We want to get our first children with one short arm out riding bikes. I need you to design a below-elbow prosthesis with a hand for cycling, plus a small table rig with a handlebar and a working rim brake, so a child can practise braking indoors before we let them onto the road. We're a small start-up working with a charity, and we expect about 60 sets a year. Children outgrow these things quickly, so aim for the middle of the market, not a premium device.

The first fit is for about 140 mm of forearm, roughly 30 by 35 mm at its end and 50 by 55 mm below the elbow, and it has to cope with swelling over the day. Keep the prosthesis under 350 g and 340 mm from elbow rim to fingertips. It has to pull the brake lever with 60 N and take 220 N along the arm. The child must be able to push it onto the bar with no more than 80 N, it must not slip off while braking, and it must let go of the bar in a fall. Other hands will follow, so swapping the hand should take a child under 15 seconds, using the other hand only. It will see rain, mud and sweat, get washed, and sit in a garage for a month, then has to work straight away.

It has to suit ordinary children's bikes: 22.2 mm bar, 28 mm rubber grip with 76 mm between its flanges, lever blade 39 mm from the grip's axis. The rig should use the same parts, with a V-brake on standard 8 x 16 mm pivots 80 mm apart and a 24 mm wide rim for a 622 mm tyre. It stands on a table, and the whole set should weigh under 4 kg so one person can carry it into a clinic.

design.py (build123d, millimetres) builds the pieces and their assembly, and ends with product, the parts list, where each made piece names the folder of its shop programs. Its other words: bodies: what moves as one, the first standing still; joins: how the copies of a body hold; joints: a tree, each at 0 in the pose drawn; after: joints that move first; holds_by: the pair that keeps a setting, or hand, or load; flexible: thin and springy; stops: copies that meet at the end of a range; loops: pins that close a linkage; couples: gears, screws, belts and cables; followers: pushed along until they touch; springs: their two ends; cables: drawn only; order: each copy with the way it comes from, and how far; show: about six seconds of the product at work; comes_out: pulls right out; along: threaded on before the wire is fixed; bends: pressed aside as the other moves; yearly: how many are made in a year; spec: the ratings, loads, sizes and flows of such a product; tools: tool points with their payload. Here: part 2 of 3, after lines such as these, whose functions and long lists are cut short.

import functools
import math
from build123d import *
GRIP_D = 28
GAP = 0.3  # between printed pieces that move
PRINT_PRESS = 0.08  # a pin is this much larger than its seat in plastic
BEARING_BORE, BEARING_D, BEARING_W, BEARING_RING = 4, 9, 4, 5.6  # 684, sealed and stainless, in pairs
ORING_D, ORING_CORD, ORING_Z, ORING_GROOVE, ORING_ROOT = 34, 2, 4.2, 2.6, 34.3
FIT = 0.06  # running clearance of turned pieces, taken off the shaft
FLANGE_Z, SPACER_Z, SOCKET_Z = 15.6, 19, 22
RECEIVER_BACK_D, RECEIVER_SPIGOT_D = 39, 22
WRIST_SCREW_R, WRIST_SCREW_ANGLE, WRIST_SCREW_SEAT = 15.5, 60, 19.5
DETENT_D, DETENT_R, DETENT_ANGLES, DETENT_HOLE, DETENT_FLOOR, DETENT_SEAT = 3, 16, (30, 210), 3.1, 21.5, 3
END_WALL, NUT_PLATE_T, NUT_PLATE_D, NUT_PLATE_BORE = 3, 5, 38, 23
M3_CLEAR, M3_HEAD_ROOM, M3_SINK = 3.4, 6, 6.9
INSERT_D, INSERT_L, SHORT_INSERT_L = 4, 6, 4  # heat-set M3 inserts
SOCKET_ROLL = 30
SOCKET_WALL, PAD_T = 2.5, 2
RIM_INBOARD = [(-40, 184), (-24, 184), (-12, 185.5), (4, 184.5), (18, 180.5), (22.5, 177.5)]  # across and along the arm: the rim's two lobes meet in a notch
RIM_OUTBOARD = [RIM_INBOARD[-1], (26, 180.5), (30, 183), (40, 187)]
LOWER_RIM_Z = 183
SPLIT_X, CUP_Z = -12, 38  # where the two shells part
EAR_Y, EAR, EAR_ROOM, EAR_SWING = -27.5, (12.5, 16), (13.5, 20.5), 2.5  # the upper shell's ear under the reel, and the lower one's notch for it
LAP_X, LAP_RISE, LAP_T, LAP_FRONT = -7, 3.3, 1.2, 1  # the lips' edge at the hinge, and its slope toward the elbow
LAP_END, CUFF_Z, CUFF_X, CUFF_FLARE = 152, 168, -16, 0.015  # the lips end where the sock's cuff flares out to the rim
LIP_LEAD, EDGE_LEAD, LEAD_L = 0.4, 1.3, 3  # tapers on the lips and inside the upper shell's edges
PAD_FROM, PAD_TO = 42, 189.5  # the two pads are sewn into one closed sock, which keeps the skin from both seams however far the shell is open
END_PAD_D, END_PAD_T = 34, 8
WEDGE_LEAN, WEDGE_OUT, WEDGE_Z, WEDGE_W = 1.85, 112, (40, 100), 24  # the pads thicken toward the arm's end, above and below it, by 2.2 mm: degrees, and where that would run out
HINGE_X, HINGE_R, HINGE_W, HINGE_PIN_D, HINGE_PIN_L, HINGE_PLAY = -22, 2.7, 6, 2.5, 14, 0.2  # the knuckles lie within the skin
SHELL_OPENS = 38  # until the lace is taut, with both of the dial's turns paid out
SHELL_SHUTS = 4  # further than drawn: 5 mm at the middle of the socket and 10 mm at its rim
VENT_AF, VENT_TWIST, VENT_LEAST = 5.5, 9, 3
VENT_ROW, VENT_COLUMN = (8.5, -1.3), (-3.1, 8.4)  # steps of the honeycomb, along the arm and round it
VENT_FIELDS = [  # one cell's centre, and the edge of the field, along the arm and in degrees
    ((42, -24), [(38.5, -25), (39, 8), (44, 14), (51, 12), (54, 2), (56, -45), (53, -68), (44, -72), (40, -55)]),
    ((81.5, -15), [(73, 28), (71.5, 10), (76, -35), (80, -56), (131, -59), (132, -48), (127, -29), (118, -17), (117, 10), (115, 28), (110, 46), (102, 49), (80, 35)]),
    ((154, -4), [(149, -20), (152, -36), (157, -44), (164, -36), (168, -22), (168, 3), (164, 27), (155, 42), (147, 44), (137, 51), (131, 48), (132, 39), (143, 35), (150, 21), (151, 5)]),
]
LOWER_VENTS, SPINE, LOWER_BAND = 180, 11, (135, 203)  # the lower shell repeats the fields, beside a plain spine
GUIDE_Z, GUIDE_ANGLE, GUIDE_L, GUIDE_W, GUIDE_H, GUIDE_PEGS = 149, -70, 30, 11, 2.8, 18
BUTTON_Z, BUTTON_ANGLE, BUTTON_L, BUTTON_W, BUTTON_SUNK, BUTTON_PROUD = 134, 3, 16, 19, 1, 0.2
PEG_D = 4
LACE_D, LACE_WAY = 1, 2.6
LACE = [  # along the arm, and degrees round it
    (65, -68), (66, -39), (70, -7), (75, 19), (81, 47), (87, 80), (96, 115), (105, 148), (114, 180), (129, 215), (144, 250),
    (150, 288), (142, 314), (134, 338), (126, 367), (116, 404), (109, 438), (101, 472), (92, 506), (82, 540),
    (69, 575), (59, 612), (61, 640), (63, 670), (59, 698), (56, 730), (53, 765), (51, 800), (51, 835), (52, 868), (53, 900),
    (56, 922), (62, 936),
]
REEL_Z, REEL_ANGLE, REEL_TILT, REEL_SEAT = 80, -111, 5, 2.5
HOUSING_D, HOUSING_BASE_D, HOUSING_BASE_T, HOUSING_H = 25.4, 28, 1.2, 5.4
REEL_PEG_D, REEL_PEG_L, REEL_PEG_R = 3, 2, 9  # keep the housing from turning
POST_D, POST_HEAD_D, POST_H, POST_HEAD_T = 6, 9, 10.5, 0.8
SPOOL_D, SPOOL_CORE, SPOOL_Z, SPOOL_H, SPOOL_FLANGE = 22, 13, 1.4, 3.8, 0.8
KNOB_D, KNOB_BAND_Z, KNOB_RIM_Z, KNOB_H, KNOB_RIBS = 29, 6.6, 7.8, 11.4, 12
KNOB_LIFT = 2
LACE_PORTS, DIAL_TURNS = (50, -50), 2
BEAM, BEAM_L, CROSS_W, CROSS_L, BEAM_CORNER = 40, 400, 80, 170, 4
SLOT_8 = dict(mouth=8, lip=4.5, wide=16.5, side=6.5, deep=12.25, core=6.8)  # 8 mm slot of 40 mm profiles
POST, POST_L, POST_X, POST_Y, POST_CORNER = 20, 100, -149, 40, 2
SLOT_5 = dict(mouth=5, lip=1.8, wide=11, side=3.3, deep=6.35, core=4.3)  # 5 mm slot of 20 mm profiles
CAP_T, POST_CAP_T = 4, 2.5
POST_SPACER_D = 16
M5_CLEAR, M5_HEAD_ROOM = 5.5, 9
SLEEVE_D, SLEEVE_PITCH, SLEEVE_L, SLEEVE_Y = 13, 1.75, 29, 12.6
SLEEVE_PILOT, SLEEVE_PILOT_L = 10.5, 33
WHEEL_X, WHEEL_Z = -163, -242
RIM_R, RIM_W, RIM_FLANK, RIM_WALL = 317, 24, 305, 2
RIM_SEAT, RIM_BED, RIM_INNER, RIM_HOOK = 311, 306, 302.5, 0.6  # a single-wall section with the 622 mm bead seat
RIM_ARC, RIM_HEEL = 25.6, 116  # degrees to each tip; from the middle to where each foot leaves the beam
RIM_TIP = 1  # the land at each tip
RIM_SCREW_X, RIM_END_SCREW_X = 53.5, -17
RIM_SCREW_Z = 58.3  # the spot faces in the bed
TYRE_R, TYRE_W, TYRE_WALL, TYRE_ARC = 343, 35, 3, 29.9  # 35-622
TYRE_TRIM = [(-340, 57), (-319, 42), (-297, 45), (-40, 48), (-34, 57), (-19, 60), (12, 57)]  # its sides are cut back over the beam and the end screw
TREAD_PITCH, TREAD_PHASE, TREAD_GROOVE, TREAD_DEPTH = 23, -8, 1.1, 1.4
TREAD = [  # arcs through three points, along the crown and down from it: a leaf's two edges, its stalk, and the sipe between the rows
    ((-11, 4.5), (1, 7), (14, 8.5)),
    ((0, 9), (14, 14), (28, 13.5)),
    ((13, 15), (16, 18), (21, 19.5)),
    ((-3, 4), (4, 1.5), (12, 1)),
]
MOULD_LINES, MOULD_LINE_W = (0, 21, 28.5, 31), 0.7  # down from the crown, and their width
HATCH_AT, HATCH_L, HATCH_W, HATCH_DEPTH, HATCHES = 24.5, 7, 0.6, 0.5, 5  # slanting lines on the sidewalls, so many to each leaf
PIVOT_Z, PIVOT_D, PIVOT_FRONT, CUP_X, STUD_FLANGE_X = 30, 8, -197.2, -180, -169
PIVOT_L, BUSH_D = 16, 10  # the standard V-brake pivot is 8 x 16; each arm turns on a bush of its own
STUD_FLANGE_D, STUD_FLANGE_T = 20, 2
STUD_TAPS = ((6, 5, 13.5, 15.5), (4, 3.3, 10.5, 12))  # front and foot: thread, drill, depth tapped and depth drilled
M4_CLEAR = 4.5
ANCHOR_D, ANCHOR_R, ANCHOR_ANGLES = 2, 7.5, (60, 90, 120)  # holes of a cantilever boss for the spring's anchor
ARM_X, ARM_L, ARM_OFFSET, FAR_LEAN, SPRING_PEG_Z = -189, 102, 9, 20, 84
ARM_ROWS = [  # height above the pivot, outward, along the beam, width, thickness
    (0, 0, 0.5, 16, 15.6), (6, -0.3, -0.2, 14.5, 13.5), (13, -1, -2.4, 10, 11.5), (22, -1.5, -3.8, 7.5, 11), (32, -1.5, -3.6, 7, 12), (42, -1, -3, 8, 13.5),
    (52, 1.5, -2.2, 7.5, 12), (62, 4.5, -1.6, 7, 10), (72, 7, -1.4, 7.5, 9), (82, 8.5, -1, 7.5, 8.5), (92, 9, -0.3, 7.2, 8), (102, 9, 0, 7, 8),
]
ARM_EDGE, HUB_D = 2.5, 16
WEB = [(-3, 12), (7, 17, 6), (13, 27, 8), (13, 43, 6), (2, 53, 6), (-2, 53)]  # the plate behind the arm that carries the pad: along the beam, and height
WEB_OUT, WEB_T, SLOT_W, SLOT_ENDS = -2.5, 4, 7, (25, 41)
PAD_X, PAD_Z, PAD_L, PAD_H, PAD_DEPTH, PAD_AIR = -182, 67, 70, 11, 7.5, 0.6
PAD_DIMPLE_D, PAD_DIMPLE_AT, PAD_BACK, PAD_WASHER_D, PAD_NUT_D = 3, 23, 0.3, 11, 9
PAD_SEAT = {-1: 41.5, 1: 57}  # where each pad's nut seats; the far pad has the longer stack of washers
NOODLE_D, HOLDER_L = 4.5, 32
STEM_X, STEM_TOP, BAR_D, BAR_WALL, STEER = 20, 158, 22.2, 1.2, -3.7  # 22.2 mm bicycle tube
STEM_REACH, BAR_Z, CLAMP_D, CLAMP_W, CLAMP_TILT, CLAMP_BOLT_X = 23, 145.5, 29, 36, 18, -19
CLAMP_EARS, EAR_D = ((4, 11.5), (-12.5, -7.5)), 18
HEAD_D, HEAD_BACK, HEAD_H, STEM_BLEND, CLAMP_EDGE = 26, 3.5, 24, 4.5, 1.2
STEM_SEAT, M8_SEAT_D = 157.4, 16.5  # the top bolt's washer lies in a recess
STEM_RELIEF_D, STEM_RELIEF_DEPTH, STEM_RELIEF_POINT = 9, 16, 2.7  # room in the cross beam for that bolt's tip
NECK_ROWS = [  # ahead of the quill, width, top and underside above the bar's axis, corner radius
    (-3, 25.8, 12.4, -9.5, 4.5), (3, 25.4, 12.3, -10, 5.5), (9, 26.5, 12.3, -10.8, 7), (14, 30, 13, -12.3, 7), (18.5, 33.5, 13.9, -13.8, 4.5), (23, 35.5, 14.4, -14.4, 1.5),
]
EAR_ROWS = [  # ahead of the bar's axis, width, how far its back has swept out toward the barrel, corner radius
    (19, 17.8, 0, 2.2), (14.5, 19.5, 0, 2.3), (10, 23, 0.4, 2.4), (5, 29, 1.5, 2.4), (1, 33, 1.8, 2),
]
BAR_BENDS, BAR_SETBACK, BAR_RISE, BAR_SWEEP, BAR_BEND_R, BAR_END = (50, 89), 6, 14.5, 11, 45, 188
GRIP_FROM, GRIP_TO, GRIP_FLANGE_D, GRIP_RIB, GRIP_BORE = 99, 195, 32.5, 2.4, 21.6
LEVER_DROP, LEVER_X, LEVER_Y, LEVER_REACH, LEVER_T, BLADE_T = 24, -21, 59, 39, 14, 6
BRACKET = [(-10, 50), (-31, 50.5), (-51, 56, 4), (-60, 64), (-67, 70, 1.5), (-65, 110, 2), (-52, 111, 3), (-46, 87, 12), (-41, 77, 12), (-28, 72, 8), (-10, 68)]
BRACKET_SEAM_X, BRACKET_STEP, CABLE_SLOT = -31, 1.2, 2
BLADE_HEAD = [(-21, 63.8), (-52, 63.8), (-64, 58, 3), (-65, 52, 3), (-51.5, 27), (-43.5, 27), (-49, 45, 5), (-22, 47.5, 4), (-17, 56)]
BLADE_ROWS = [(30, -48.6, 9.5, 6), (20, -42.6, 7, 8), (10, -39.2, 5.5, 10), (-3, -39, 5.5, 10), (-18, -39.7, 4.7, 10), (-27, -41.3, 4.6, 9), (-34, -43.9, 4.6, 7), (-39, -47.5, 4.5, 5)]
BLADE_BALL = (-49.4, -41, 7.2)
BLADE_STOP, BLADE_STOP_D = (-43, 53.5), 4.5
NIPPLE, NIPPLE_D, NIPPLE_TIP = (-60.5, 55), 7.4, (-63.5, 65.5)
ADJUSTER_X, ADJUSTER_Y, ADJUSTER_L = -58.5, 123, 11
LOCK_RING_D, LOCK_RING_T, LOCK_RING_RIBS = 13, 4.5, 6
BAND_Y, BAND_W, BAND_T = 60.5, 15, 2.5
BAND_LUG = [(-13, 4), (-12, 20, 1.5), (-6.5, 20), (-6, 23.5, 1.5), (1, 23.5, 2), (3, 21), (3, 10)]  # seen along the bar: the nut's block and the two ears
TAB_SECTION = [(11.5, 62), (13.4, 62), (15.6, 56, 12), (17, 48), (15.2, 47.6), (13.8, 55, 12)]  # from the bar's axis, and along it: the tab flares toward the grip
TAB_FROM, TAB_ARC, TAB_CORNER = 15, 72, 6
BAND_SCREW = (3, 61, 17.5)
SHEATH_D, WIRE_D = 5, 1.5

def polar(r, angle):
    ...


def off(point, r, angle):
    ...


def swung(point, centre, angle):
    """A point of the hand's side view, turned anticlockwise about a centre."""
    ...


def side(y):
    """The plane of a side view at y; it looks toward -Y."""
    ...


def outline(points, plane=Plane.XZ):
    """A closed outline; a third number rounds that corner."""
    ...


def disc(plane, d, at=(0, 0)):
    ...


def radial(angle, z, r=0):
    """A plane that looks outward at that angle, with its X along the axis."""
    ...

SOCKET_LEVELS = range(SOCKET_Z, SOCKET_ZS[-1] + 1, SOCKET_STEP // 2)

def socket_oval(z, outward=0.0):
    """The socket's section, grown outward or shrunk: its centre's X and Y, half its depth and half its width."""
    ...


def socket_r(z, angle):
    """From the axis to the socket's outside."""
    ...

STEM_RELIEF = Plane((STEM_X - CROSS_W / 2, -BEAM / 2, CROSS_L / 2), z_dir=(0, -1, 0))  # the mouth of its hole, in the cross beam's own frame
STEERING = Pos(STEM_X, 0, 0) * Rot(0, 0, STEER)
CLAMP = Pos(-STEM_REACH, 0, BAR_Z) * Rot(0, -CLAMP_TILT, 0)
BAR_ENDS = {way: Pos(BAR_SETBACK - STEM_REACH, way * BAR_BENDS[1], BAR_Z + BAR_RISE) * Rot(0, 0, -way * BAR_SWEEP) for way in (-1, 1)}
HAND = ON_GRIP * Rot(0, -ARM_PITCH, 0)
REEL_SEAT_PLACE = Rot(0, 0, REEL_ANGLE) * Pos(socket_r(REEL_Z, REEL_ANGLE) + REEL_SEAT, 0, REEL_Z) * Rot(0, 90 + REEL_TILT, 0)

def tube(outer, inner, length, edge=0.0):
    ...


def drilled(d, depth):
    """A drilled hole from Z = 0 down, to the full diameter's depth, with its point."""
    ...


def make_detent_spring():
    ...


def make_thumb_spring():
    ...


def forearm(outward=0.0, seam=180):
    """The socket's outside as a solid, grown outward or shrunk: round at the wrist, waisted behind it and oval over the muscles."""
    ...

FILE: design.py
def beyond_rim():
    """What lies past the notched rim at the elbow."""
    with BuildPart() as past:
        with BuildSketch(Plane.YZ):
            with BuildLine():
                Spline(*RIM_INBOARD)
                Spline(*RIM_OUTBOARD)
                Polyline(RIM_OUTBOARD[-1], (RIM_OUTBOARD[-1][0], 210), (RIM_INBOARD[0][0], 210), RIM_INBOARD[0])
            make_face()
        extrude(amount=40, both=True)
    return past.part


def ear(size, forward=0.0):
    with BuildPart() as part:
        with BuildSketch(Plane.YZ):
            with Locations((EAR_Y, REEL_Z - forward)):
                Ellipse(*size)
        extrude(amount=55, both=True)
    return part.part


def clipped(shape, cell):
    """The part of a polygon that lies within a convex, anticlockwise cell."""
    for (ax, ay), (bx, by) in zip(cell, cell[1:] + cell[:1]):
        inside = [(bx - ax) * (y - ay) - (by - ay) * (x - ax) for x, y in shape]
        kept = []
        for p, q, dp, dq in zip(shape, shape[1:] + shape[:1], inside, inside[1:] + inside[:1]):
            if dp >= 0:
                kept.append(p)
            if dp * dq < 0:
                kept.append(tuple(u + (v - u) * dp / (dp - dq) for u, v in zip(p, q)))
        shape = kept
    return shape


def vents(turned=lambda angle: angle, wanted=lambda z, angle: True):
    """Outlines of the honeycomb, each just outside the shell; cells are cut off at the edge of their field."""
    cell = [polar(VENT_AF / math.sqrt(3), 30 + VENT_TWIST + 60 * k) for k in range(6)]
    faces = []
    for (z0, angle0), edge in VENT_FIELDS:
        for row in range(-4, 8):
            for column in range(-4, 7):
                z = z0 + row * VENT_ROW[0] + column * VENT_COLUMN[0]
                around = socket_r(z0, angle0) * math.radians(angle0) + row * VENT_ROW[1] + column * VENT_COLUMN[1]
                angle = turned(math.degrees(around / socket_r(z, angle0)))
                r = socket_r(z, angle)
                hole = clipped([(a - z, r * math.radians(angle - turned(b))) for a, b in edge], cell)
                area = abs(sum(p[0] * q[1] - p[1] * q[0] for p, q in zip(hole, hole[1:] + hole[:1]))) / 2
                if area > VENT_LEAST and wanted(z, angle):
                    faces += outline(hole, radial(angle, z, r + 1)).faces()
    return faces


def lace_crossings():
    return [z for z, angle in LACE if angle % 360 == 180]


def upper_room():
    """The room for the arm, behind the end wall."""
    with BuildPart() as room:
        add(forearm(-SOCKET_WALL))
        split(bisect_by=Plane.XY.offset(SOCKET_Z + END_WALL))
    return room.part


def upper_opening():
    """What the upper shell leaves open for the lower one, with the lead-ins of its edges."""
    with BuildPart() as opening:
        extrude(outline([(SPLIT_X, CUP_Z), (SPLIT_X, 210), (-50, 210), (-50, CUP_Z)]), 40, both=True)
        add(lead_ins(lambda z: [(SPLIT_X - 1, -1), (SPLIT_X - 1, EDGE_LEAD + GAP), (SPLIT_X + LEAD_L, GAP), (SPLIT_X + LEAD_L, -1)]))
        add(ear(EAR), mode=Mode.SUBTRACT)
    return opening.part


@functools.cache
def make_upper_shell():
    with BuildPart() as shell:
        add(forearm())
        extrude(disc(Plane(REEL_SEAT_PLACE), HOUSING_D), -(REEL_SEAT + 7))
        add(upper_opening(), mode=Mode.SUBTRACT)
        add(upper_room(), mode=Mode.SUBTRACT)
        # Outer knuckles of the hinge
        with BuildSketch(Plane.XZ):
            with Locations((HINGE_X, CUP_Z)):
                Circle(HINGE_R)
                Polygon((-1, 0), (-1, -2 * HINGE_R), (0, -2 * HINGE_R), polar(HINGE_R, -30), align=None)
        extrude(amount=HINGE_PIN_L / 2, both=True)
        with BuildSketch(Plane.XZ), Locations((HINGE_X - HINGE_R, CUP_Z)):
            SlotCenterToCenter(2 * HINGE_R, 2 * (HINGE_R + 2 * GAP))
        extrude(amount=HINGE_W / 2 + GAP, both=True, mode=Mode.SUBTRACT)
        with Locations(facing((HINGE_X, 1.5 * HINGE_PIN_L, CUP_Z), (0, 1, 0))):
            add(drilled(HINGE_PIN_D + 1, HINGE_PIN_L), mode=Mode.SUBTRACT)
        extrude(disc(side(0), HINGE_PIN_D, (HINGE_X, CUP_Z)), HINGE_PIN_L + 2, both=True, mode=Mode.SUBTRACT)
        add(beyond_rim(), mode=Mode.SUBTRACT)
        extrude(vents(), -(SOCKET_WALL + 2.5), mode=Mode.SUBTRACT)
        # End wall: the receiver's spigot and screws
        with BuildSketch(Plane.XY.offset(SOCKET_Z)):
            Circle((RECEIVER_SPIGOT_D + GAP) / 2)
            with PolarLocations(WRIST_SCREW_R, 3, WRIST_SCREW_ANGLE - SOCKET_ROLL):
                Circle(M3_CLEAR / 2)
        extrude(amount=END_WALL, mode=Mode.SUBTRACT)
        # Seats of the reel's insert and pegs, the lace guide and the lace button
        extrude(disc(Plane(REEL_SEAT_PLACE), INSERT_D), -8, mode=Mode.SUBTRACT)
        for way in (-1, 1):
            extrude(disc(Plane(REEL_SEAT_PLACE), REEL_PEG_D + GAP, (0, way * REEL_PEG_R)), -(REEL_PEG_L + GAP), mode=Mode.SUBTRACT)
            extrude(disc(radial(GUIDE_ANGLE, GUIDE_Z + way * GUIDE_PEGS / 2, 25), PEG_D), 12, mode=Mode.SUBTRACT)
        extrude(disc(radial(BUTTON_ANGLE, BUTTON_Z, 25), PEG_D * 2), 12, mode=Mode.SUBTRACT)
        add(patch(button_oval(GAP), -BUTTON_SUNK, 1), mode=Mode.SUBTRACT)
    return shell.part


def patch(shape, under, over):
    """The part of the socket's skin, between two levels, that lies over a shape drawn at its axis."""
    with BuildPart() as part:
        extrude(shape, 45)
        add(forearm(over), mode=Mode.INTERSECT)
        add(forearm(under), mode=Mode.SUBTRACT)
    return part.part


def button_oval(play=0.0):
    with BuildSketch(radial(BUTTON_ANGLE, BUTTON_Z)) as oval:
        Ellipse((BUTTON_L + play) / 2, (BUTTON_W + play) / 2)
    return oval.sketch


def edge_y(z, way):
    """The Y of the upper shell's long edge on that side."""
    x, y, deep, wide = socket_oval(z, -SOCKET_WALL)
    return y + way * wide * math.sqrt(1 - ((SPLIT_X - x) / deep) ** 2)


def lip_x(z):
    return LAP_X + (z - CUP_Z) * math.tan(math.radians(LAP_RISE))


def between_edges(less, flare=0.0):
    """The room between the upper shell's two long edges, less so much on each side; it may flare at the cuff."""
    rows = [(z, flare * max(z - CUFF_Z, 0) ** 2 - less) for z in SOCKET_LEVELS[:-1]]
    with BuildPart() as room:
        with BuildSketch(Plane.YZ):
            with BuildLine():
                flanks = [Spline(*[(edge_y(z, way) + way * out, z) for z, out in rows]) for way in (-1, 1)]
                for end in (0, 1):
                    Line(flanks[0] @ end, flanks[1] @ end)
            make_face()
        extrude(amount=40, both=True)
    return room.part


def lead_ins(corners):
    """A strip along each seam, through the corners that a height gives: X, and how far outside the edge."""
    with BuildPart() as strips:
        for way in (-1, 1):
            loft([outline([(x, edge_y(z, way) + way * out) for x, out in corners(z)], Plane.XY.offset(z)) for z in SOCKET_LEVELS[2:]])
    return strips.part


def socket_bore(less=0.0, seam=0):
    """The room within the shells and the lips, less so much all round."""
    with BuildPart() as bore:
        add(forearm(-SOCKET_WALL - less, seam=seam))
        add(between_edges(GAP + LAP_T + less, CUFF_FLARE), mode=Mode.INTERSECT)
    return bore.part


def lower_flanks():
    """What is pared off the lower shell so that it can enter the upper one; the ledges that remain are its stop."""
    ledge = [swung((SPLIT_X, z), (HINGE_X, CUP_Z), SHELL_SHUTS) for z in (SOCKET_Z, 210)]
    with BuildPart() as flanks:
        extrude(outline([*ledge, (10, ledge[1][1]), (10, ledge[0][1])]), 40, both=True)
        add(between_edges(GAP), mode=Mode.SUBTRACT)
    return flanks.part


@functools.cache
def make_lower_shell():
    front = CUP_Z + LAP_FRONT
    with BuildPart() as shell:
        add(forearm(seam=0))
        bevel = [off((HINGE_X, front), 30, 180 - SHELL_OPENS / 2), (HINGE_X, front)]
        lip = [(lip_x(front), front, 4), (lip_x(LAP_END), LAP_END, 8), (CUFF_X, CUFF_Z, 8), (CUFF_X, LOWER_RIM_Z, 4)]
        extrude(outline([*lip, (-50, LOWER_RIM_Z), *bevel]), 40, both=True, mode=Mode.INTERSECT)
        add(lower_flanks(), mode=Mode.SUBTRACT)
        add(lead_ins(lambda z: [(lip_x(z) + LEAD_L / 3, -GAP - LIP_LEAD * 4 / 3), (lip_x(z) + LEAD_L / 3, 1), (lip_x(z) - LEAD_L * 4 / 3, LIP_LEAD / 3 - GAP)]), mode=Mode.SUBTRACT)
        add(ear(EAR_ROOM, EAR_SWING), mode=Mode.SUBTRACT)
        # Bridges on the spine keep the lace from slipping down the taper
        for z in lace_crossings():
            r = socket_r(z, 180)
            with BuildSketch(Plane.XZ):
                with Locations((-r, z)):
                    Ellipse(3.4, 7)
                    with Locations((-1, 0)):
                        RectangleRounded(1.9, 2 * LACE_WAY, 0.8, mode=Mode.SUBTRACT)
            extrude(amount=1.5, both=True)
        add(socket_bore(), mode=Mode.SUBTRACT)
        # Middle knuckle of the hinge, and room for the outer ones
        with BuildSketch(side(HINGE_W / 2), side(-HINGE_PIN_L / 2 - GAP)):
            with Locations((HINGE_X, CUP_Z)):
                Rectangle(4 * HINGE_R, 2 * (HINGE_R + GAP))
        extrude(amount=-(HINGE_PIN_L - HINGE_W) / 2 - GAP, mode=Mode.SUBTRACT)
        with BuildSketch(Plane.XZ):
            with Locations((HINGE_X, CUP_Z)):
                Circle(HINGE_R)
                Polygon(polar(HINGE_R, 170), polar(HINGE_R, 35), (-HINGE_R, 3 * HINGE_R), align=None)
        extrude(amount=HINGE_W / 2, both=True)
        extrude(disc(side(0), HINGE_PIN_D + HINGE_PLAY, (HINGE_X, CUP_Z)), HINGE_PIN_L, both=True, mode=Mode.SUBTRACT)
        beside_spine = lambda z, angle: z > REEL_Z and LOWER_BAND[0] < angle < LOWER_BAND[1] and abs(angle - 180) > SPINE
        extrude(vents(lambda angle: LOWER_VENTS - angle, beside_spine), -(SOCKET_WALL + 2.5), mode=Mode.SUBTRACT)
    return shell.part


def pad(x0, x1, seam):
    """Its inside leans toward the arm at the arm's end, where the shells are too deep."""
    way, room = math.copysign(1, x0 + x1), socket_bore(PAD_T, seam)
    low, high = WEDGE_Z
    with BuildPart() as wedge:
        extrude(outline([(way * 5, low), (way * 40, low), (way * 40, high), (way * 5, high)]), WEDGE_W / 2, both=True)
        add(Pos(0, 0, WEDGE_OUT) * Rot(0, way * WEDGE_LEAN, 0) * Pos(0, 0, -WEDGE_OUT) * room, mode=Mode.SUBTRACT)
    with BuildPart() as arm_room:
        add(room)
        add(wedge.part, mode=Mode.SUBTRACT)
    with BuildPart() as part:
        add(socket_bore(seam=seam))
        add(arm_room.part, mode=Mode.SUBTRACT)
        extrude(outline([(x0, PAD_FROM), (x1, PAD_FROM), (x1, PAD_TO), (x0, PAD_TO)]), 40, both=True, mode=Mode.INTERSECT)
    return part.part


@functools.cache
def make_upper_pad():
    return pad(0, 40, 180)


@functools.cache
def make_lower_pad():
    return pad(-40, 0, 0)


def make_end_pad():
    """Covers the nut plate, for the end of the stump."""
    return tube(END_PAD_D, 0, END_PAD_T)


@functools.cache
def make_lace_guide():
    plane = radial(GUIDE_ANGLE, GUIDE_Z)
    with BuildSketch(plane) as plan:
        SlotOverall(GUIDE_L, GUIDE_W)
    with BuildSketch(plane) as pegs:
        with GridLocations(GUIDE_PEGS, 0, 2, 1):
            Circle((PEG_D - GAP) / 2)
    with BuildSketch(plane) as way:
        Rectangle(LACE_WAY * 1.5, 2 * GUIDE_W)
    with BuildPart() as guide:
        add(patch(plan.sketch, 0, GUIDE_H))
        add(patch(pegs.sketch, GAP - SOCKET_WALL, 1))
        add(patch(way.sketch, -1, 1.8), mode=Mode.SUBTRACT)
    return guide.part


@functools.cache
def make_lace_button():
    plane = radial(BUTTON_ANGLE, BUTTON_Z)
    with BuildPart() as button:
        add(patch(button_oval(), -BUTTON_SUNK, BUTTON_PROUD))
        add(patch(disc(plane, 2 * PEG_D - GAP), GAP - SOCKET_WALL, -BUTTON_SUNK / 2))
    return button.part


# ================================================================ lace reel
# A bought unit. Pushed in, the knob winds the lace and a ratchet holds it; pulled, it clicks up, stays up and leaves the spool free.
@functools.cache
def make_reel_housing():
    bore, post, wall, neck = M3_CLEAR / 2, POST_D / 2, SPOOL_D / 2 + GAP, POST_H - POST_HEAD_T
    with BuildPart() as housing:
        revolve(outline([
            (bore, 0), (HOUSING_BASE_D / 2, 0), (HOUSING_BASE_D / 2, HOUSING_BASE_T, 0.6), (HOUSING_D / 2, HOUSING_BASE_T + 0.6), (HOUSING_D / 2, HOUSING_H),
            (wall, HOUSING_H), (wall, HOUSING_BASE_T), (post, HOUSING_BASE_T), (post, neck), (POST_HEAD_D / 2, neck), (POST_HEAD_D / 2, POST_H), (bore, POST_H)]), Axis.Z)
        for way in (-1, 1):
            extrude(disc(Plane.XY, REEL_PEG_D, (0, way * REEL_PEG_R)), -REEL_PEG_L)
        for angle in LACE_PORTS:
            extrude(disc(radial(angle, SPOOL_Z + SPOOL_H / 2, POST_D), 2 * LACE_D), 10, mode=Mode.SUBTRACT)
    return housing.part


@functools.cache
def make_spool():
    """Its hub rises into the knob."""
    r, core, bore, hub, top = SPOOL_D / 2, SPOOL_CORE / 2, (POST_D + GAP) / 2, POST_HEAD_D / 2, SPOOL_Z + SPOOL_H
    rise = POST_H - POST_HEAD_T - 0.2
    with BuildPart() as spool:
        revolve(outline([
            (bore, SPOOL_Z), (r, SPOOL_Z), (r, SPOOL_Z + SPOOL_FLANGE), (core, SPOOL_Z + SPOOL_FLANGE), (core, top - SPOOL_FLANGE), (r, top - SPOOL_FLANGE),
            (r, top), (core, top), (core, HOUSING_H + 0.2), (hub, HOUSING_H + 0.2), (hub, rise - 0.8), (core, rise - 0.8), (core, rise), (bore, rise)]), Axis.Z)
    return spool.part


@functools.cache
def make_knob():
    r, bore, recess, body = KNOB_D / 2 - 0.7, (POST_HEAD_D + GAP) / 2, SPOOL_CORE / 2 + GAP, HOUSING_D / 2
    under, step, lid = HOUSING_H + 0.2, POST_H - POST_HEAD_T - 1 - KNOB_LIFT, POST_H + 0.2
    with BuildPart() as knob:
        revolve(outline([
            (bore, under), (body, under), (body, KNOB_BAND_Z - 0.4), (body - 0.5, KNOB_BAND_Z - 0.4), (body - 0.5, KNOB_BAND_Z), (body + 0.4, KNOB_BAND_Z),
            (body + 0.4, KNOB_RIM_Z), (r, KNOB_RIM_Z), (r, KNOB_H - 0.4, 1.2), (bore, KNOB_H + 0.4), (bore, lid), (recess, lid), (recess, step), (bore, step)]), Axis.Z)
        with BuildSketch(Plane.XY.offset(KNOB_RIM_Z)):
            with PolarLocations(KNOB_D / 2 - 1, KNOB_RIBS):
                RectangleRounded(2, 3.4, 0.6)
        extrude(amount=KNOB_H - KNOB_RIM_Z - 1)
    return knob.part


# ================================================================ rig: frame
def slotted(width, height, corner, mouth, lip, wide, side, deep, core):
    """Section of a slotted profile, made of square cells with a slot in each open face."""
    cells = [(k + 0.5) * height - width / 2 for k in range(round(width / height))]
    half = [(mouth / 2, 1), (mouth / 2, -lip), (wide / 2, -lip), (wide / 2, -side), (wide / 2 - deep + side, -deep)]
    faces = [Pos(x, way * height / 2) * Rot(0, 0, 90 - 90 * way) for x in cells for way in (-1, 1)]
    faces += [Pos(way * width / 2, 0) * Rot(0, 0, -90 * way) for way in (-1, 1)]
    with BuildSketch() as section:
        RectangleRounded(width, height, corner)
        with Locations(*faces):
            Polygon(*half, *[(-x, y) for x, y in half[::-1]], align=None, mode=Mode.SUBTRACT)
        with Locations(*[(x, 0) for x in cells]):
            Circle(core / 2, mode=Mode.SUBTRACT)
        if height == BEAM:
            with GridLocations(width - 12, height - 12, 2, 2):
                RectangleRounded(8, 8, 2, mode=Mode.SUBTRACT)
        if len(cells) > 1:
            quarter = [(9.5, 17.5), (9.5, 11.5), (14.5, 6.5)]
            right = quarter + [(x, -y) for x, y in quarter[::-1]]
            Polygon(*right, *[(-x, y) for x, y in right[::-1]], align=None, mode=Mode.SUBTRACT)
    return section.sketch


def make_long_beam():
    with BuildPart() as beam:
        extrude(slotted(BEAM, BEAM, BEAM_CORNER, **SLOT_8), BEAM_L)
        # The side slots are drilled for the self-cutting sleeves of the fasteners
        with Locations((0, 0, BEAM_L)), GridLocations(2 * SLEEVE_Y, 0, 2, 1):
            Hole(SLEEVE_PILOT / 2, SLEEVE_PILOT_L)
    return beam.part


def make_cross_beam():
    with BuildPart() as beam:
        extrude(slotted(CROSS_W, BEAM, BEAM_CORNER, **SLOT_8), CROSS_L)
        # The slot's floor is drilled through under the stem, so that its bolt can't bottom
        with Locations(STEM_RELIEF):
            Hole(STEM_RELIEF_D / 2, STEM_RELIEF_DEPTH)
        with Locations(STEM_RELIEF.offset(-STEM_RELIEF_DEPTH - STEM_RELIEF_POINT / 2)):
            Cone(0, STEM_RELIEF_D / 2, STEM_RELIEF_POINT, mode=Mode.SUBTRACT)
    return beam.part


def make_brake_post():
    with BuildPart() as post:
        extrude(slotted(POST, POST, POST_CORNER, **SLOT_5), POST_L)
        with Locations(Plane((0, -POST / 2, BEAM / 2), z_dir=(0, -1, 0))):
            CounterBoreHole(M5_CLEAR / 2, M5_HEAD_ROOM / 2, SLOT_5["deep"], POST)
        # The brake stud is socketed down to the core, clear of the slot's thin lips; its screw lies in the like seat behind
        with Locations(*[Plane((way * POST / 2, 0, PIVOT_Z), z_dir=(way, 0, 0)) for way in (-1, 1)]):
            CounterBoreHole(M4_CLEAR / 2, PIVOT_D / 2, SLOT_5["deep"], POST / 2)
    return post.part


def make_post_spacer():
    return tube(POST_SPACER_D, M5_CLEAR, POST_Y - (POST + BEAM) / 2, 0.5)

STUD_X = STUD_FLANGE_X - PIVOT_L
STUD_L = POST_X - POST / 2 + SLOT_5["deep"] - STUD_X


def make_brake_stud():
    """The pivot of a V-brake arm, with the flange that anchors its spring."""
    r, flange, back = (PIVOT_D - FIT) / 2, STUD_FLANGE_D / 2, PIVOT_L + STUD_FLANGE_T
    with BuildPart() as stud:
        revolve(outline([(0, 0), (r - 0.3, 0), (r, 0.3), (r, PIVOT_L), (flange, PIVOT_L), (flange, back), (r, back), (r, STUD_L - 0.3), (r - 0.3, STUD_L), (0, STUD_L)]), Axis.Z)
        for (d, core, tapped, deep), end in zip(STUD_TAPS, (Plane((0, 0, 0), z_dir=(0, 0, -1)), Plane.XY.offset(STUD_L))):
            with Locations(end):
                add(drilled(core, deep), mode=Mode.SUBTRACT)
                Hole(d / 2, tapped)
        with Locations(*[polar(ANCHOR_R, angle) for angle in ANCHOR_ANGLES]):
            Hole(ANCHOR_D / 2)
    return stud.part


def make_pivot_bush():
    """The screw clamps it against the stud's flange, and the arm turns on it."""
    r, length = (BUSH_D - FIT) / 2, STUD_FLANGE_X - PIVOT_FRONT
    step = length - PIVOT_L - 0.5
    with BuildPart() as bush:
        revolve(outline([(3.1, 0), (r, 0), (r, length), (PIVOT_D / 2, length), (PIVOT_D / 2, step), (3.1, step)]), Axis.Z)
    return bush.part


def end_cap(width, height, corner, thick, core):
    with BuildPart() as cap:
        with BuildSketch():
            RectangleRounded(width, height, corner)
        extrude(amount=thick)
        fillet(cap.edges().group_by(Axis.Z)[-1], thick * 0.4)
        with BuildSketch():
            with GridLocations(height, 0, round(width / height), 1):
                Circle((core + PRINT_PRESS) / 2)
        extrude(amount=-8)
    return cap.part


def slot_nut(d, length, mouth, lip, wide, side, deep, **_):
    """Z = 0 is the profile's face; X runs along the slot."""
    half = [(mouth / 2 - 0.2, -lip * 0.6), (mouth / 2 - 0.2, -lip), (wide * 0.35, -lip), (wide * 0.35, -side), (wide / 2 - deep + side - 0.2, 0.6 - deep)]
    with BuildPart() as nut:
        extrude(outline(half + [(-x, y) for x, y in half[::-1]], Plane.YZ), length / 2, both=True)
        Cylinder(d / 2, 2 * deep, mode=Mode.SUBTRACT)
    return nut.part


# ================================================================ rig: wheel and brake
WHEEL_AXIS = Axis((WHEEL_X, 0, WHEEL_Z), (0, 1, 0))


def wheel_plane(angle):
    """A section of the wheel at that angle from the top: X across it, Y outward from the hub."""
    return Plane((WHEEL_X, 0, WHEEL_Z), (0, 1, 0), (math.cos(math.radians(angle)), 0, -math.sin(math.radians(angle))))


def both_sides(half):
    return half + [(-p[0], *p[1:]) for p in half[::-1]]


def rim_section():
    """Across the wheel, and outward from its hub."""
    flank, inside = RIM_W / 2, RIM_W / 2 - RIM_WALL
    return both_sides([
        (5, RIM_BED), (inside - 1.5, RIM_BED + 1.5), (inside - 1.5, RIM_SEAT), (inside, RIM_SEAT), (inside, RIM_R - 2), (inside - RIM_HOOK, RIM_R - 1.5),
        (inside - RIM_HOOK, RIM_R), (flank, RIM_R), (flank, RIM_FLANK), (5, RIM_INNER)])


def rim_foot(way):
    """The heel and the tip of one end, in the side view."""
    return (WHEEL_X + way * RIM_HEEL, BEAM), off((WHEEL_X, WHEEL_Z), RIM_R - RIM_TIP, 90 - way * RIM_ARC)


@functools.cache
def make_rim():
    """An arc of rim profile that stands on the beam on two milled feet."""
    with BuildPart() as rim:
        revolve(outline(rim_section(), wheel_plane(-RIM_ARC)), WHEEL_AXIS, 2 * RIM_ARC)
        for way in (-1, 1):
            heel, tip = [Vector(p) for p in rim_foot(way)]
            past = tip + (tip - heel)
            extrude(outline([(WHEEL_X, 0), (WHEEL_X, BEAM), (heel.X, heel.Y), (past.X, past.Y), (past.X, 0)]), RIM_W, both=True, mode=Mode.SUBTRACT)
        with Locations((WHEEL_X, 0, RIM_SCREW_Z + 5)), GridLocations(2 * RIM_SCREW_X, 0, 2, 1):
            CounterBoreHole(M5_CLEAR / 2, M5_HEAD_ROOM / 2, 5, 15)
    return rim.part


def on_tyre(along, down):
    """The plane that touches the tyre so far along its crown from the top, and so far round its section; X runs along the crown."""
    r = TYRE_W / 2
    return Plane(Pos(WHEEL_X, 0, WHEEL_Z) * Rot(0, math.degrees(along / TYRE_R), 0) * Pos(0, 0, TYRE_R - r) * Rot(-math.degrees(down / r), 0, 0) * Pos(0, 0, r))


def sipe(points):
    """A curved groove about its middle point."""
    with BuildPart() as groove:
        with BuildSketch():
            with BuildLine(mode=Mode.PRIVATE):
                path = ThreePointArc(*[Vector(p) - Vector(points[1]) for p in points])
            SlotArc(path, TREAD_GROOVE)
        extrude(amount=TREAD_DEPTH, both=True)
    return groove.part


def tread_grooves():
    """Leaves, staggered left and right, and the hatching under them."""
    grooves, reach = [], TYRE_R * math.radians(TYRE_ARC)
    count = math.ceil(reach / TREAD_PITCH)
    with BuildPart() as hatch:
        Box(HATCH_L, HATCH_W, 2 * HATCH_DEPTH)
    for way in (-1, 1):
        starts = [TREAD_PHASE + (k + (way + 1) / 4) * TREAD_PITCH for k in range(-count, count)]
        for arc in TREAD:
            groove, (along, down) = sipe([(x, way * y) for x, y in arc]), arc[1]
            grooves += [on_tyre(start + along, way * down) * groove for start in starts if abs(start + along) < reach]
        hatches = [start + k * TREAD_PITCH / HATCHES for start in starts for k in range(HATCHES)]
        grooves += [on_tyre(along, way * HATCH_AT) * Rot(0, 0, way * 45) * hatch.part for along in hatches if abs(along) < reach]
    return grooves


@functools.cache
def make_tyre():
    r, bead = TYRE_W / 2, RIM_W / 2 - RIM_WALL
    shoulder, inside = RIM_R + GAP, bead - TYRE_WALL
    with BuildPart() as tyre:
        with BuildSketch(wheel_plane(-TYRE_ARC)):
            with Locations((0, TYRE_R - r)):
                Circle(r)
                Circle(r - TYRE_WALL, mode=Mode.SUBTRACT)
            Rectangle(TYRE_W, 2 * shoulder, mode=Mode.SUBTRACT)
            # The beads, under the rim's hooks
            hooked = [(inside, RIM_SEAT), (bead, RIM_SEAT), (bead, RIM_R - 2.1), (bead - RIM_HOOK, RIM_R - 1.6), (bead - RIM_HOOK, shoulder), (r - TYRE_WALL, shoulder),
                      (r - TYRE_WALL, shoulder + TYRE_WALL), (inside, shoulder + TYRE_WALL / 2)]
            for way in (-1, 1):
                Polygon(*[(way * x, y) for x, y in hooked][::way], align=None)
                with Locations((0, TYRE_R - r)), Locations(*[Rot(0, 0, way * math.degrees(down / r)) * Pos(0, r) for down in MOULD_LINES]):
                    Rectangle(MOULD_LINE_W, MOULD_LINE_W, rotation=45, mode=Mode.SUBTRACT)
        revolve(axis=WHEEL_AXIS, revolution_arc=2 * TYRE_ARC)
        extrude(outline([(TYRE_TRIM[0][0], 0), *TYRE_TRIM, (TYRE_TRIM[-1][0], 0)]), TYRE_W, both=True, mode=Mode.SUBTRACT)
        add(tread_grooves(), mode=Mode.SUBTRACT)
    return tyre.part


def arm_place(way):
    """A brake arm's frame: at its pivot, Z up the arm; way is -1 on the near side."""
    return Pos(ARM_X, way * POST_Y, PIVOT_Z) * Rot(-FAR_LEAN if way > 0 else 0, 0, 0)


def arm_top(way):
    return (arm_place(way) * Pos(0, way * ARM_OFFSET, ARM_L)).position


def brake_arm(way):
    """With the washers that carry its pad, and the tail of its return spring on its peg."""
    place, pad_back = arm_place(way), RIM_W / 2 + PAD_AIR + PAD_DEPTH
    pivot, stud = Plane((PIVOT_FRONT + 0.2, way * POST_Y, PIVOT_Z), z_dir=(1, 0, 0)), Plane((PAD_X, way * pad_back, PAD_Z), z_dir=(0, way, 0))
    with BuildPart() as arm:
        for high, out, along, wide, thick in ARM_ROWS:
            with BuildSketch(Plane(place * Pos(along, way * out, high))):
                RectangleRounded(wide, thick, ARM_EDGE)
        loft()
        extrude(disc(pivot, HUB_D), CUP_X - PIVOT_FRONT - 0.3)
        # The slot in which the pad is set to the rim's height
        with BuildSketch(Plane(place * side(way * WEB_OUT).location)):
            add(outline(WEB, Plane.XY))
            with Locations((PAD_X - ARM_X, sum(SLOT_ENDS) / 2)):
                SlotCenterToCenter(SLOT_ENDS[1] - SLOT_ENDS[0], SLOT_W, rotation=90, mode=Mode.SUBTRACT)
        extrude(amount=WEB_T / 2, both=True)
        extrude(disc(Plane(arm_top(way), z_dir=(1, 0, 0)), 12 if way < 0 else 9.4), 4, both=True)
        extrude(disc(stud, PAD_WASHER_D), PAD_SEAT[way] - pad_back)
        peg = Plane(place * Pos(0, way * 6, SPRING_PEG_Z) * Rot(0, 90, 0))
        extrude(disc(peg, 3), 6.5)
        extrude(disc(peg.offset(6.5), 5), 1.2)
        root, tip = [(place * Pos(x, way * out, high)).position for x, out, high in ((4, WEB_OUT, 48), (4.4, 5.4, SPRING_PEG_Z + 5))]
        extrude(disc(Plane(root, z_dir=tip - root), 1.8), (tip - root).length)
        extrude(disc(pivot, BUSH_D), 30, mode=Mode.SUBTRACT)
        extrude(disc(stud, 6), 50, mode=Mode.SUBTRACT)
        extrude(disc(Plane(arm_top(way), z_dir=(1, 0, 0)), 6 if way < 0 else 4), 5, both=True, mode=Mode.SUBTRACT)
    return arm.part


def brake_pad(way):
    face = RIM_W / 2 + PAD_AIR
    r = math.hypot(PAD_X - WHEEL_X, PAD_Z - WHEEL_Z)
    middle, half = math.degrees(math.atan2(PAD_Z - WHEEL_Z, PAD_X - WHEEL_X)), math.degrees((PAD_L - PAD_H) / 2 / r)
    with BuildPart() as part:
        with BuildSketch(side(way * (face + PAD_DEPTH / 2))):
            with BuildLine(mode=Mode.PRIVATE):
                path = CenterArc((WHEEL_X, WHEEL_Z), r, middle - half - PAD_BACK, 2 * half)
            SlotArc(path, PAD_H)
        extrude(amount=PAD_DEPTH / 2, both=True)
        fillet(part.edges().group_by(Axis.Y)[0 if way < 0 else -1], 2)
        for end in (-1, 1):
            dimple = off((WHEEL_X, WHEEL_Z), r - 1, middle - PAD_BACK + end * math.degrees(PAD_DIMPLE_AT / r))
            extrude(disc(side(way * (face + PAD_DEPTH)), PAD_DIMPLE_D, dimple), 1.5, both=True, mode=Mode.SUBTRACT)
        extrude(disc(Plane((PAD_X, way * (face + 1), PAD_Z), z_dir=(0, way, 0)), 6), PAD_SEAT[way] + 6 - face - 1)
    return part.part


def make_pad_nut():
    with BuildPart() as nut:
        add(tube(PAD_NUT_D, 0, 11, 0.8))
        extrude(disc(Plane.XY, 6), 7, mode=Mode.SUBTRACT)
        add(Pos(0, 0, 11) * hex_socket(5, 3), mode=Mode.SUBTRACT)
    return nut.part


def make_spring_cup():
    """Holds the arm's return spring, with the lug of its tension screw."""
    with BuildPart() as cup:
        with BuildSketch():
            Circle(10)
            with Locations((0, 9)):
                RectangleRounded(9, 9, 2)
            Circle(BUSH_D / 2, mode=Mode.SUBTRACT)
        extrude(amount=STUD_FLANGE_X - CUP_X)
        chamfer(cup.edges().group_by(Axis.Z)[0].filter_by(lambda e: e.position_at(0.5).length > 6), 1)
        extrude(disc(Plane.XY.offset(STUD_FLANGE_X - CUP_X), ANCHOR_D - 0.1, polar(ANCHOR_R, ANCHOR_ANGLES[1])), STUD_FLANGE_T)
    return cup.part


# The wire runs from the far arm's top to the pinch bolt on the near one; X of this frame lies along it.
WIRE_END = arm_top(-1) + Vector(0, 0, 3.8)
CROSSING = Plane(arm_top(1), x_dir=WIRE_END - arm_top(1), z_dir=(1, 0, 0))
PINCH = arm_top(-1) + Vector(-4 - WIRE_D, 0, 0)
NOODLE_POINTS = [(HOLDER_L + 9, 0, 0), (HOLDER_L - 6, 0, 0), (6, -6, -0.5), (-8, -12, -4), (-20, -16, -17), (-23, -17, -30)]


def make_noodle_holder():
    with BuildPart() as holder:
        with BuildSketch():
            with Locations((HOLDER_L / 2 - 2, 0)):
                RectangleRounded(HOLDER_L + 4, 9, 2)
            with Locations((13, 0), (22, 0)):
                Circle(2, mode=Mode.SUBTRACT)
        extrude(amount=5.3, both=True)
        with Locations((HOLDER_L / 2 - 6, 0, 0)):
            Box(HOLDER_L + 8, 12, 8.2, mode=Mode.SUBTRACT)
        Cylinder(2, 10)
        extrude(disc(Plane.YZ.offset(HOLDER_L - 3), NOODLE_D), 4, mode=Mode.SUBTRACT)
    return holder.part


def make_noodle():
    """The bent guide pipe, with the ferrule that takes the sheath."""
    with BuildPart() as noodle:
        with BuildLine() as path:
            nose = Line(*NOODLE_POINTS[:2])
            bend = Spline(*NOODLE_POINTS[1:], tangents=[(-1, 0, 0), (-0.1, 0, -1)])
        with BuildSketch(Plane(nose @ 0, z_dir=nose % 0)):
            Circle(NOODLE_D / 2)
            Circle(1, mode=Mode.SUBTRACT)
        sweep(path=path.line)
        with Locations(Plane(bend @ 1, z_dir=bend % 1)):
            add(tube(7, 2, 2))
            with Locations((0, 0, 2)):
                add(tube(6.5, SHEATH_D + 0.2, 11))
    return noodle.part


# ================================================================ rig: handlebar and lever
def softened(shape, thick, radius):
    """A sketch made solid, with the edges of both faces rounded."""
    with BuildPart() as part:
        extrude(shape, thick)
        fillet(part.edges().filter_by(Plane(shape.face())), radius)
    return part.part


@functools.cache
def make_stem():
    r = BAR_D / 2
    head, foot = HEAD_D / 2, STEM_TOP - HEAD_H
    with BuildPart() as stem:
        extrude(disc(Plane.XY.offset(BEAM), BAR_D), BAR_Z - BEAM)
        cap = [(0, foot), (head - 3, foot), (head, foot + 3, 3), (head, STEM_TOP, STEM_BLEND), (0, STEM_TOP)]
        revolve(outline(cap, Plane.XZ.shift_origin((HEAD_BACK, 0, 0))), Axis((HEAD_BACK, 0, 0), (0, 0, 1)))
        add(softened(disc(Plane(CLAMP * Rot(90, 0, 0)).offset(-CLAMP_W / 2), CLAMP_D), CLAMP_W, CLAMP_EDGE))
        # The neck flows from the quill's cap into the barrel, and the barrel into its two ears
        for ahead, wide, top, under, corner in NECK_ROWS:
            with BuildSketch(Plane.YZ.offset(-ahead)), Locations((0, BAR_Z + (top + under) / 2)):
                RectangleRounded(wide, top - under, corner)
        loft()
        for low, high in CLAMP_EARS:
            for ahead, wide, swept, corner in EAR_ROWS:
                with BuildSketch(Plane(CLAMP * Plane.YZ.offset(-ahead).location)), Locations((0, (low + high + math.copysign(swept, high)) / 2)):
                    RectangleRounded(wide, high - low + swept - 0.2, corner)
            loft()
            add(softened(disc(Plane(CLAMP).offset(low), EAR_D, (CLAMP_BOLT_X, 0)), high - low, 2))
        with Locations(CLAMP):
            Cylinder(r, 2 * CLAMP_W, rotation=(90, 0, 0), mode=Mode.SUBTRACT)
            with Locations((-CLAMP_D / 2, 0, (CLAMP_EARS[0][0] + CLAMP_EARS[1][1]) / 2)):
                Box(CLAMP_D, 2 * CLAMP_W, CLAMP_EARS[0][0] - CLAMP_EARS[1][1], mode=Mode.SUBTRACT)
            with Locations((CLAMP_BOLT_X, 0, 0)):
                Cylinder(4.3, 40, mode=Mode.SUBTRACT)
        # Seats of the washers and the nut
        extrude(disc(Plane.XY.offset(STEM_SEAT), M8_SEAT_D), 10, mode=Mode.SUBTRACT)
        extrude(disc(Plane(CLAMP).offset(CLAMP_EARS[0][1]), M8_SEAT_D, (CLAMP_BOLT_X, 0)), 10, mode=Mode.SUBTRACT)
        extrude(disc(Plane(CLAMP).offset(CLAMP_EARS[1][0]), M8_SEAT_D, (CLAMP_BOLT_X, 0)), -10, mode=Mode.SUBTRACT)
        extrude(disc(Plane.XY.offset(BEAM), BAR_D - 3), BAR_Z - 15 - BEAM, mode=Mode.SUBTRACT)
        extrude(disc(Plane.XY.offset(BEAM), 8.6), STEM_TOP, mode=Mode.SUBTRACT)
    return stem.part


@functools.cache
def make_handlebar():
    half = lambda way: [Vector(-STEM_REACH, way * BAR_BENDS[0], BAR_Z), BAR_ENDS[way].position, (BAR_ENDS[way] * Pos(0, way * BAR_END, 0)).position]
    with BuildPart() as bar:
        with BuildLine() as path:
            FilletPolyline(*half(-1)[::-1], *half(1), radius=BAR_BEND_R)
        with BuildSketch(Plane(half(-1)[2], z_dir=half(-1)[1] - half(-1)[2])):
            Circle(BAR_D / 2)
            Circle(BAR_D / 2 - BAR_WALL, mode=Mode.SUBTRACT)
        sweep(path=path.line)
    return bar.part


@functools.cache
def make_grip():
    """Z runs outward along the bar from its last bend."""
    r, flange, bore = GRIP_D / 2, GRIP_FLANGE_D / 2, GRIP_BORE / 2
    ribs = [(r - 0.2 * (k % 2), GRIP_FROM + 8 + k * GRIP_RIB / 2) for k in range(round(2 * (GRIP_TO - GRIP_FROM - 23) / GRIP_RIB))]
    with BuildPart() as grip:
        revolve(outline([
            (bore, GRIP_FROM + 3), (r, GRIP_FROM), (flange, GRIP_FROM, 1), (flange, GRIP_FROM + 4.5, 2), (r, GRIP_FROM + 6), *ribs, (r, GRIP_TO - 14),
            (flange, GRIP_TO - 13.5, 1), (flange, GRIP_TO - 10, 1), (flange - 2.5, GRIP_TO - 9.2), (flange, GRIP_TO - 8.4, 1), (flange, GRIP_TO - 4.5, 2),
            (bore, GRIP_TO, 1.5), (bore - 1.6, GRIP_TO), (bore - 2, GRIP_TO - 6), (0, GRIP_TO - 6), (0, BAR_END), (bore, BAR_END)]), Axis.Z)
    return grip.part


def band_tab():
    """A flared guard behind the band, with round corners."""
    (_, root), (r, tip) = TAB_SECTION[0], TAB_SECTION[3]
    with BuildPart() as tab:
        revolve(outline(TAB_SECTION, Plane.XY), Axis.Y)
        with BuildSketch(Plane.XY.rotated((0, 90 - TAB_FROM - TAB_ARC / 2, 0))), Locations((0, root)):
            RectangleRounded(2 * polar(r, TAB_ARC / 2)[1], 2 * (root - tip) - 1, TAB_CORNER)
        extrude(amount=2 * r, mode=Mode.INTERSECT)
    return tab.part


@functools.cache
def make_lever_bracket():
    with BuildPart() as bracket:
        extrude(outline(BRACKET, Plane.XY), LEVER_T / 2, both=True)
        chamfer(bracket.edges().filter_by(Axis.Z, reverse=True), 0.8)
        # The pivot's block stands proud of the cable's horn, with a seam between them
        with BuildSketch():
            add(outline(BRACKET, Plane.XY))
            with Locations((BRACKET_SEAM_X, LEVER_Y)):
                Rectangle(17, 40, align=(Align.MIN, Align.CENTER), mode=Mode.INTERSECT)
        extrude(amount=LEVER_T / 2 + BRACKET_STEP, both=True)
        with Locations((BRACKET_SEAM_X, LEVER_Y, 0)), Locations((0, 0, LEVER_T / 2), (0, 0, -LEVER_T / 2)):
            Box(0.8, 40, 2 * BRACKET_STEP + 0.2, mode=Mode.SUBTRACT)
        # Band round the bar, with the lug of its screw
        add(softened(disc(side(BAND_Y + BAND_W / 2), BAR_D + 2 * BAND_T), BAND_W, 1))
        add(softened(outline(BAND_LUG, side(BAND_SCREW[1] + 6)), 12, 1))
        add(band_tab())
        extrude(disc(Plane((-11, BAND_SCREW[1], 14), z_dir=(-1, 0, 0)), 6), 4, mode=Mode.SUBTRACT)
        with Locations((-3, BAND_Y, 16)):
            Box(1.2, 30, 16, mode=Mode.SUBTRACT)
        extrude(disc(side(ADJUSTER_Y), 9, (ADJUSTER_X, 0)), 16)
        with BuildSketch(side(ADJUSTER_Y)):
            with Locations((ADJUSTER_X, 0)):
                Circle(LOCK_RING_D / 2 - 1)
                with PolarLocations(LOCK_RING_D / 2 - 1.2, LOCK_RING_RIBS, 30):
                    Circle(1.2)
        extrude(amount=LOCK_RING_T)
        extrude(disc(side(0), BAR_D), -100, mode=Mode.SUBTRACT)
        with Locations((-44, 53, 0)):
            Box(60, 26, BLADE_T + 0.4, mode=Mode.SUBTRACT)
        extrude(disc(side(ADJUSTER_Y), 5, (ADJUSTER_X, 0)), 70, mode=Mode.SUBTRACT)
        with Locations((ADJUSTER_X - 6, 87, 0)):
            Box(12, 48, CABLE_SLOT, mode=Mode.SUBTRACT)
        with Locations(BLADE_STOP):
            Cylinder(BLADE_STOP_D / 2 + 0.2, LEVER_T - 3, mode=Mode.SUBTRACT)
        with Locations((LEVER_X, LEVER_Y)):
            Cylinder(2.5, 20, mode=Mode.SUBTRACT)
        extrude(disc(Plane(BAND_SCREW, z_dir=(-1, 0, 0)), 4), 13.3, mode=Mode.SUBTRACT)
        extrude(disc(Plane(BAND_SCREW, z_dir=(-1, 0, 0)), 4.5), 6, mode=Mode.SUBTRACT)
        with Locations((0, 0, LEVER_T / 2)), Locations((-56, 101), (-49.5, 68)):
            Cylinder(2, 1, mode=Mode.SUBTRACT)
    return bracket.part


@functools.cache
def make_lever_blade():
    with BuildPart() as blade:
        for y, x, wide, high in BLADE_ROWS:
            with BuildSketch(side(y)):
                with Locations((x, 0)):
                    RectangleRounded(wide, high, 2.2)
        loft()
        with BuildSketch():
            add(outline(BLADE_HEAD, Plane.XY))
            with Locations((LEVER_X, LEVER_Y)):
                Circle(5.7)
                Circle(2.53, mode=Mode.SUBTRACT)
        extrude(amount=BLADE_T / 2 - 0.1, both=True)
        with Locations(BLADE_BALL[:2]):
            Sphere(BLADE_BALL[2] / 2)
        with Locations(BLADE_STOP):
            Cylinder(BLADE_STOP_D / 2, LEVER_T - 4)
        # The drop-shaped shackle that holds the cable's nipple, and its rivet; it swings a little
        with BuildSketch():
            with Locations(NIPPLE):
                Circle(NIPPLE_D / 2)
            Polygon(off(NIPPLE, NIPPLE_D / 2 - 0.1, 175), off(NIPPLE, NIPPLE_D / 2 - 0.1, 35), NIPPLE_TIP, align=None)
        extrude(amount=LEVER_T / 2 - 2.2, both=True)
        with Locations(NIPPLE):
            Cylinder(NIPPLE_D / 4, LEVER_T - 3)
    return blade.part


def make_lever_pivot():
    reach = LEVER_T / 2 + BRACKET_STEP
    with BuildPart() as pivot:
        revolve(outline([(0, -reach - 1.5), (4, -reach - 1.5), (4, -reach), (2.5, -reach), (2.5, reach), (4.5, reach), (4.5, reach + 1.6, 1), (0, reach + 1.6)]), Axis.Z)
        add(Pos(0, 0, reach + 1.6) * hex_socket(4, 1.2), mode=Mode.SUBTRACT)
    return pivot.part


def make_lever_adjuster():
    with BuildPart() as adjuster:
        with BuildSketch():
            Circle(5.5)
            with PolarLocations(6.3, 8):
                Circle(1.4, mode=Mode.SUBTRACT)
            # The slot through which the wire is laid in
            Rectangle(10, WIRE_D, align=(Align.MAX, Align.CENTER), mode=Mode.SUBTRACT)
        extrude(amount=ADJUSTER_L)
        extrude(disc(Plane.XY, 5), -10)
        extrude(disc(Plane.XY.offset(3), SHEATH_D + 0.2), ADJUSTER_L, mode=Mode.SUBTRACT)
        Cylinder(1.1, 30, mode=Mode.SUBTRACT)
    return adjuster.part


# ================================================================ standard parts
def hex_socket(across, depth):
    with BuildPart() as socket:
        with BuildSketch():
            RegularPolygon(across / 2, 6, major_radius=False)
        extrude(amount=-depth)
    return socket.part


def screw(d, length, head, key):
    """head: the outline of the head, from the shank's top round to its own top."""
    with BuildPart() as part:
        revolve(outline([(0, -length), (d * 0.38, -length), (d / 2, d * 0.12 - length), *head, (0, head[-1][1])]), Axis.Z)
        add(Pos(0, 0, head[-1][1]) * hex_socket(key, d * 0.4), mode=Mode.SUBTRACT)
    return part.part


def cap_screw(d, length):
    r, key = {3: (2.75, 2.5), 4: (3.5, 3), 5: (4.25, 4), 6: (5, 5)}[d]
    return screw(d, length, [(d / 2, 0), (r, 0), (r, d * 0.9), (r - d * 0.08, d)], key)


def hex_bolt(d, length, across, high):
    with BuildPart() as bolt:
        with BuildSketch():
            RegularPolygon(across / 2, 6, major_radius=False)
        extrude(amount=high)
        revolve(outline([(0, 0), (across, 0), (across * 0.6, high * 0.8), (across / 2 - 0.2, high), (0, high)]), Axis.Z, mode=Mode.INTERSECT)
        extrude(disc(Plane.XY, d), -length)
        chamfer(bolt.edges().sort_by(Axis.Z)[0], d * 0.075)
    return bolt.part


def hex_nut(d, across, high):
    with BuildPart() as nut:
        with BuildSketch():
            RegularPolygon(across / 2, 6, major_radius=False)
            Circle(d / 2, mode=Mode.SUBTRACT)
        extrude(amount=high)
    return nut.part


def dowel(d, length):
    return tube(d, 0, length, d / 10)


def rolled_pin(d, length):
    return tube(d, d * 0.6, length, d / 10)


def make_inner_ring():
    return tube(BEARING_RING, BEARING_BORE, BEARING_W)


def make_outer_ring():
    return tube(BEARING_D, BEARING_RING + 0.2, BEARING_W, GAP)


def ball(d):
    with BuildPart() as part:
        Sphere(d / 2)
    return part.part


def make_o_ring():
    with BuildPart() as ring:
        Torus((ORING_D + ORING_CORD) / 2, ORING_CORD / 2)
    return ring.part


def heat_set_insert(outer, d, length):
    with BuildPart() as insert:
        with Locations((0, 0, -length)):
            add(tube(outer, d, length))
    return insert.part


def facing(origin, way, x=None):
    """A place at origin whose Z points that way."""
    return Plane(origin, x_dir=x, z_dir=way).location


def across_hand(at, y):
    """A place in the hand at a point of its side view, with Z along the grip from y."""
    return HAND * facing((at[0], y, at[1]), (0, 1, 0))


if __name__ == "__main__":
    ways = (-1, 1)
    up, along_x, along_y = (0, 0, 1), (1, 0, 0), (0, 1, 0)
    nut_m5, bush, foot_screw = slot_nut(5, 22, **SLOT_8), make_pivot_bush(), cap_screw(4, 16)
    cross_cap, post_cap = end_cap(CROSS_W, BEAM, BEAM_CORNER, CAP_T, SLOT_8["core"]), end_cap(POST, POST, POST_CORNER, POST_CAP_T, SLOT_5["core"])
    post, spacer, stud, cup, pad_nut = make_brake_post(), make_post_spacer(), make_brake_stud(), make_spring_cup(), make_pad_nut()
    sleeve, frame_screw, stud_screw, stud_washer = tube(SLEEVE_D, 5.2, SLEEVE_L), cap_screw(5, 35), cap_screw(6, 25), tube(18, 6.4, 1.6)
    sleeve_screw, finger_screw, inner_ring, outer_ring = cap_screw(5, 40), cap_screw(3, 12), make_inner_ring(), make_outer_ring()
    thumb_spring, detent_ball, detent_spring = make_thumb_spring(), ball(DETENT_D), make_detent_spring()
    threaded_insert, wrist_screw = heat_set_insert(INSERT_D, 3, INSERT_L), cap_screw(3, 10)
    collar_screw = screw(3, 16, [(1.5, -1.86), (3.36, 0)], 2)
    rim_screw, rim_screws = cap_screw(5, 25), [WHEEL_X + way * RIM_SCREW_X for way in ways]
    ears = STEERING * CLAMP * Pos(CLAMP_BOLT_X, 0, 0)

    assembly = Compound(children=[
        facing((-BEAM_L, 0, BEAM / 2), along_x, along_y) * make_long_beam(),  # Long beam-1
        facing((CROSS_W / 2, -CROSS_L / 2, BEAM / 2), along_y, along_x) * make_cross_beam(),  # Cross beam-1
        facing((-BEAM_L, 0, BEAM / 2), (-1, 0, 0), along_y) * end_cap(BEAM, BEAM, BEAM_CORNER, CAP_T, SLOT_8["core"]),  # Beam cap-1
        *[facing((CROSS_W / 2, way * CROSS_L / 2, BEAM / 2), (0, way, 0), along_x) * cross_cap for way in ways],  # Cross beam cap
        *[facing((-SLEEVE_L, way * SLEEVE_Y, BEAM / 2), along_x) * sleeve for way in ways],  # Fastener sleeve
        *[facing((-SLEEVE_L, way * SLEEVE_Y, BEAM / 2), (-1, 0, 0)) * sleeve_screw for way in ways],  # Fastener screw
        *[facing((0, way * SLEEVE_Y, BEAM / 2), (-1, 0, 0), along_y) * nut_m5 for way in ways],  # Slot nut
        *[facing((POST_X, way * BEAM / 2, BEAM / 2), (0, way, 0), along_x) * nut_m5 for way in ways],  # Slot nut
        *[Pos(x, 0, BEAM) * nut_m5 for x in rim_screws],  # Slot nut
        Pos(RIM_END_SCREW_X, 0, BEAM) * slot_nut(6, 22, **SLOT_8),  # Rim end nut-1
        facing((STEM_X, 0, BEAM), up, along_y) * slot_nut(8, 22, **SLOT_8),  # Stem nut-1
        *[Pos(POST_X, way * POST_Y, 0) * Rot(0, 0, 90 + 90 * way) * post for way in ways],  # Brake post
        *[Pos(POST_X, way * POST_Y, POST_L) * post_cap for way in ways],  # Post cap
        *[facing((POST_X, way * BEAM / 2, BEAM / 2), (0, way, 0)) * spacer for way in ways],  # Post spacer
        *[facing((POST_X, way * (POST_Y + POST / 2 - SLOT_5["deep"]), BEAM / 2), (0, way, 0)) * frame_screw for way in ways],  # Frame screw
        *[Pos(x, 0, RIM_SCREW_Z) * rim_screw for x in rim_screws],  # Rim screw
        Pos(RIM_END_SCREW_X, 0, BEAM) * cap_screw(6, 10),  # Rim end screw-1
        make_rim(),  # Rim-1
        make_tyre(),  # Tyre-1
        *[facing((STUD_X, way * POST_Y, PIVOT_Z), along_x, (0, -1, -way)) * stud for way in ways],  # Brake stud
        *[facing((POST_X + POST / 2 - SLOT_5["deep"], way * POST_Y, PIVOT_Z), along_x) * foot_screw for way in ways],  # Foot screw
        facing((PIVOT_FRONT, -POST_Y, PIVOT_Z), along_x) * bush,  # Near pivot bush-1
        facing((PIVOT_FRONT, POST_Y, PIVOT_Z), along_x) * bush,  # Far pivot bush-1
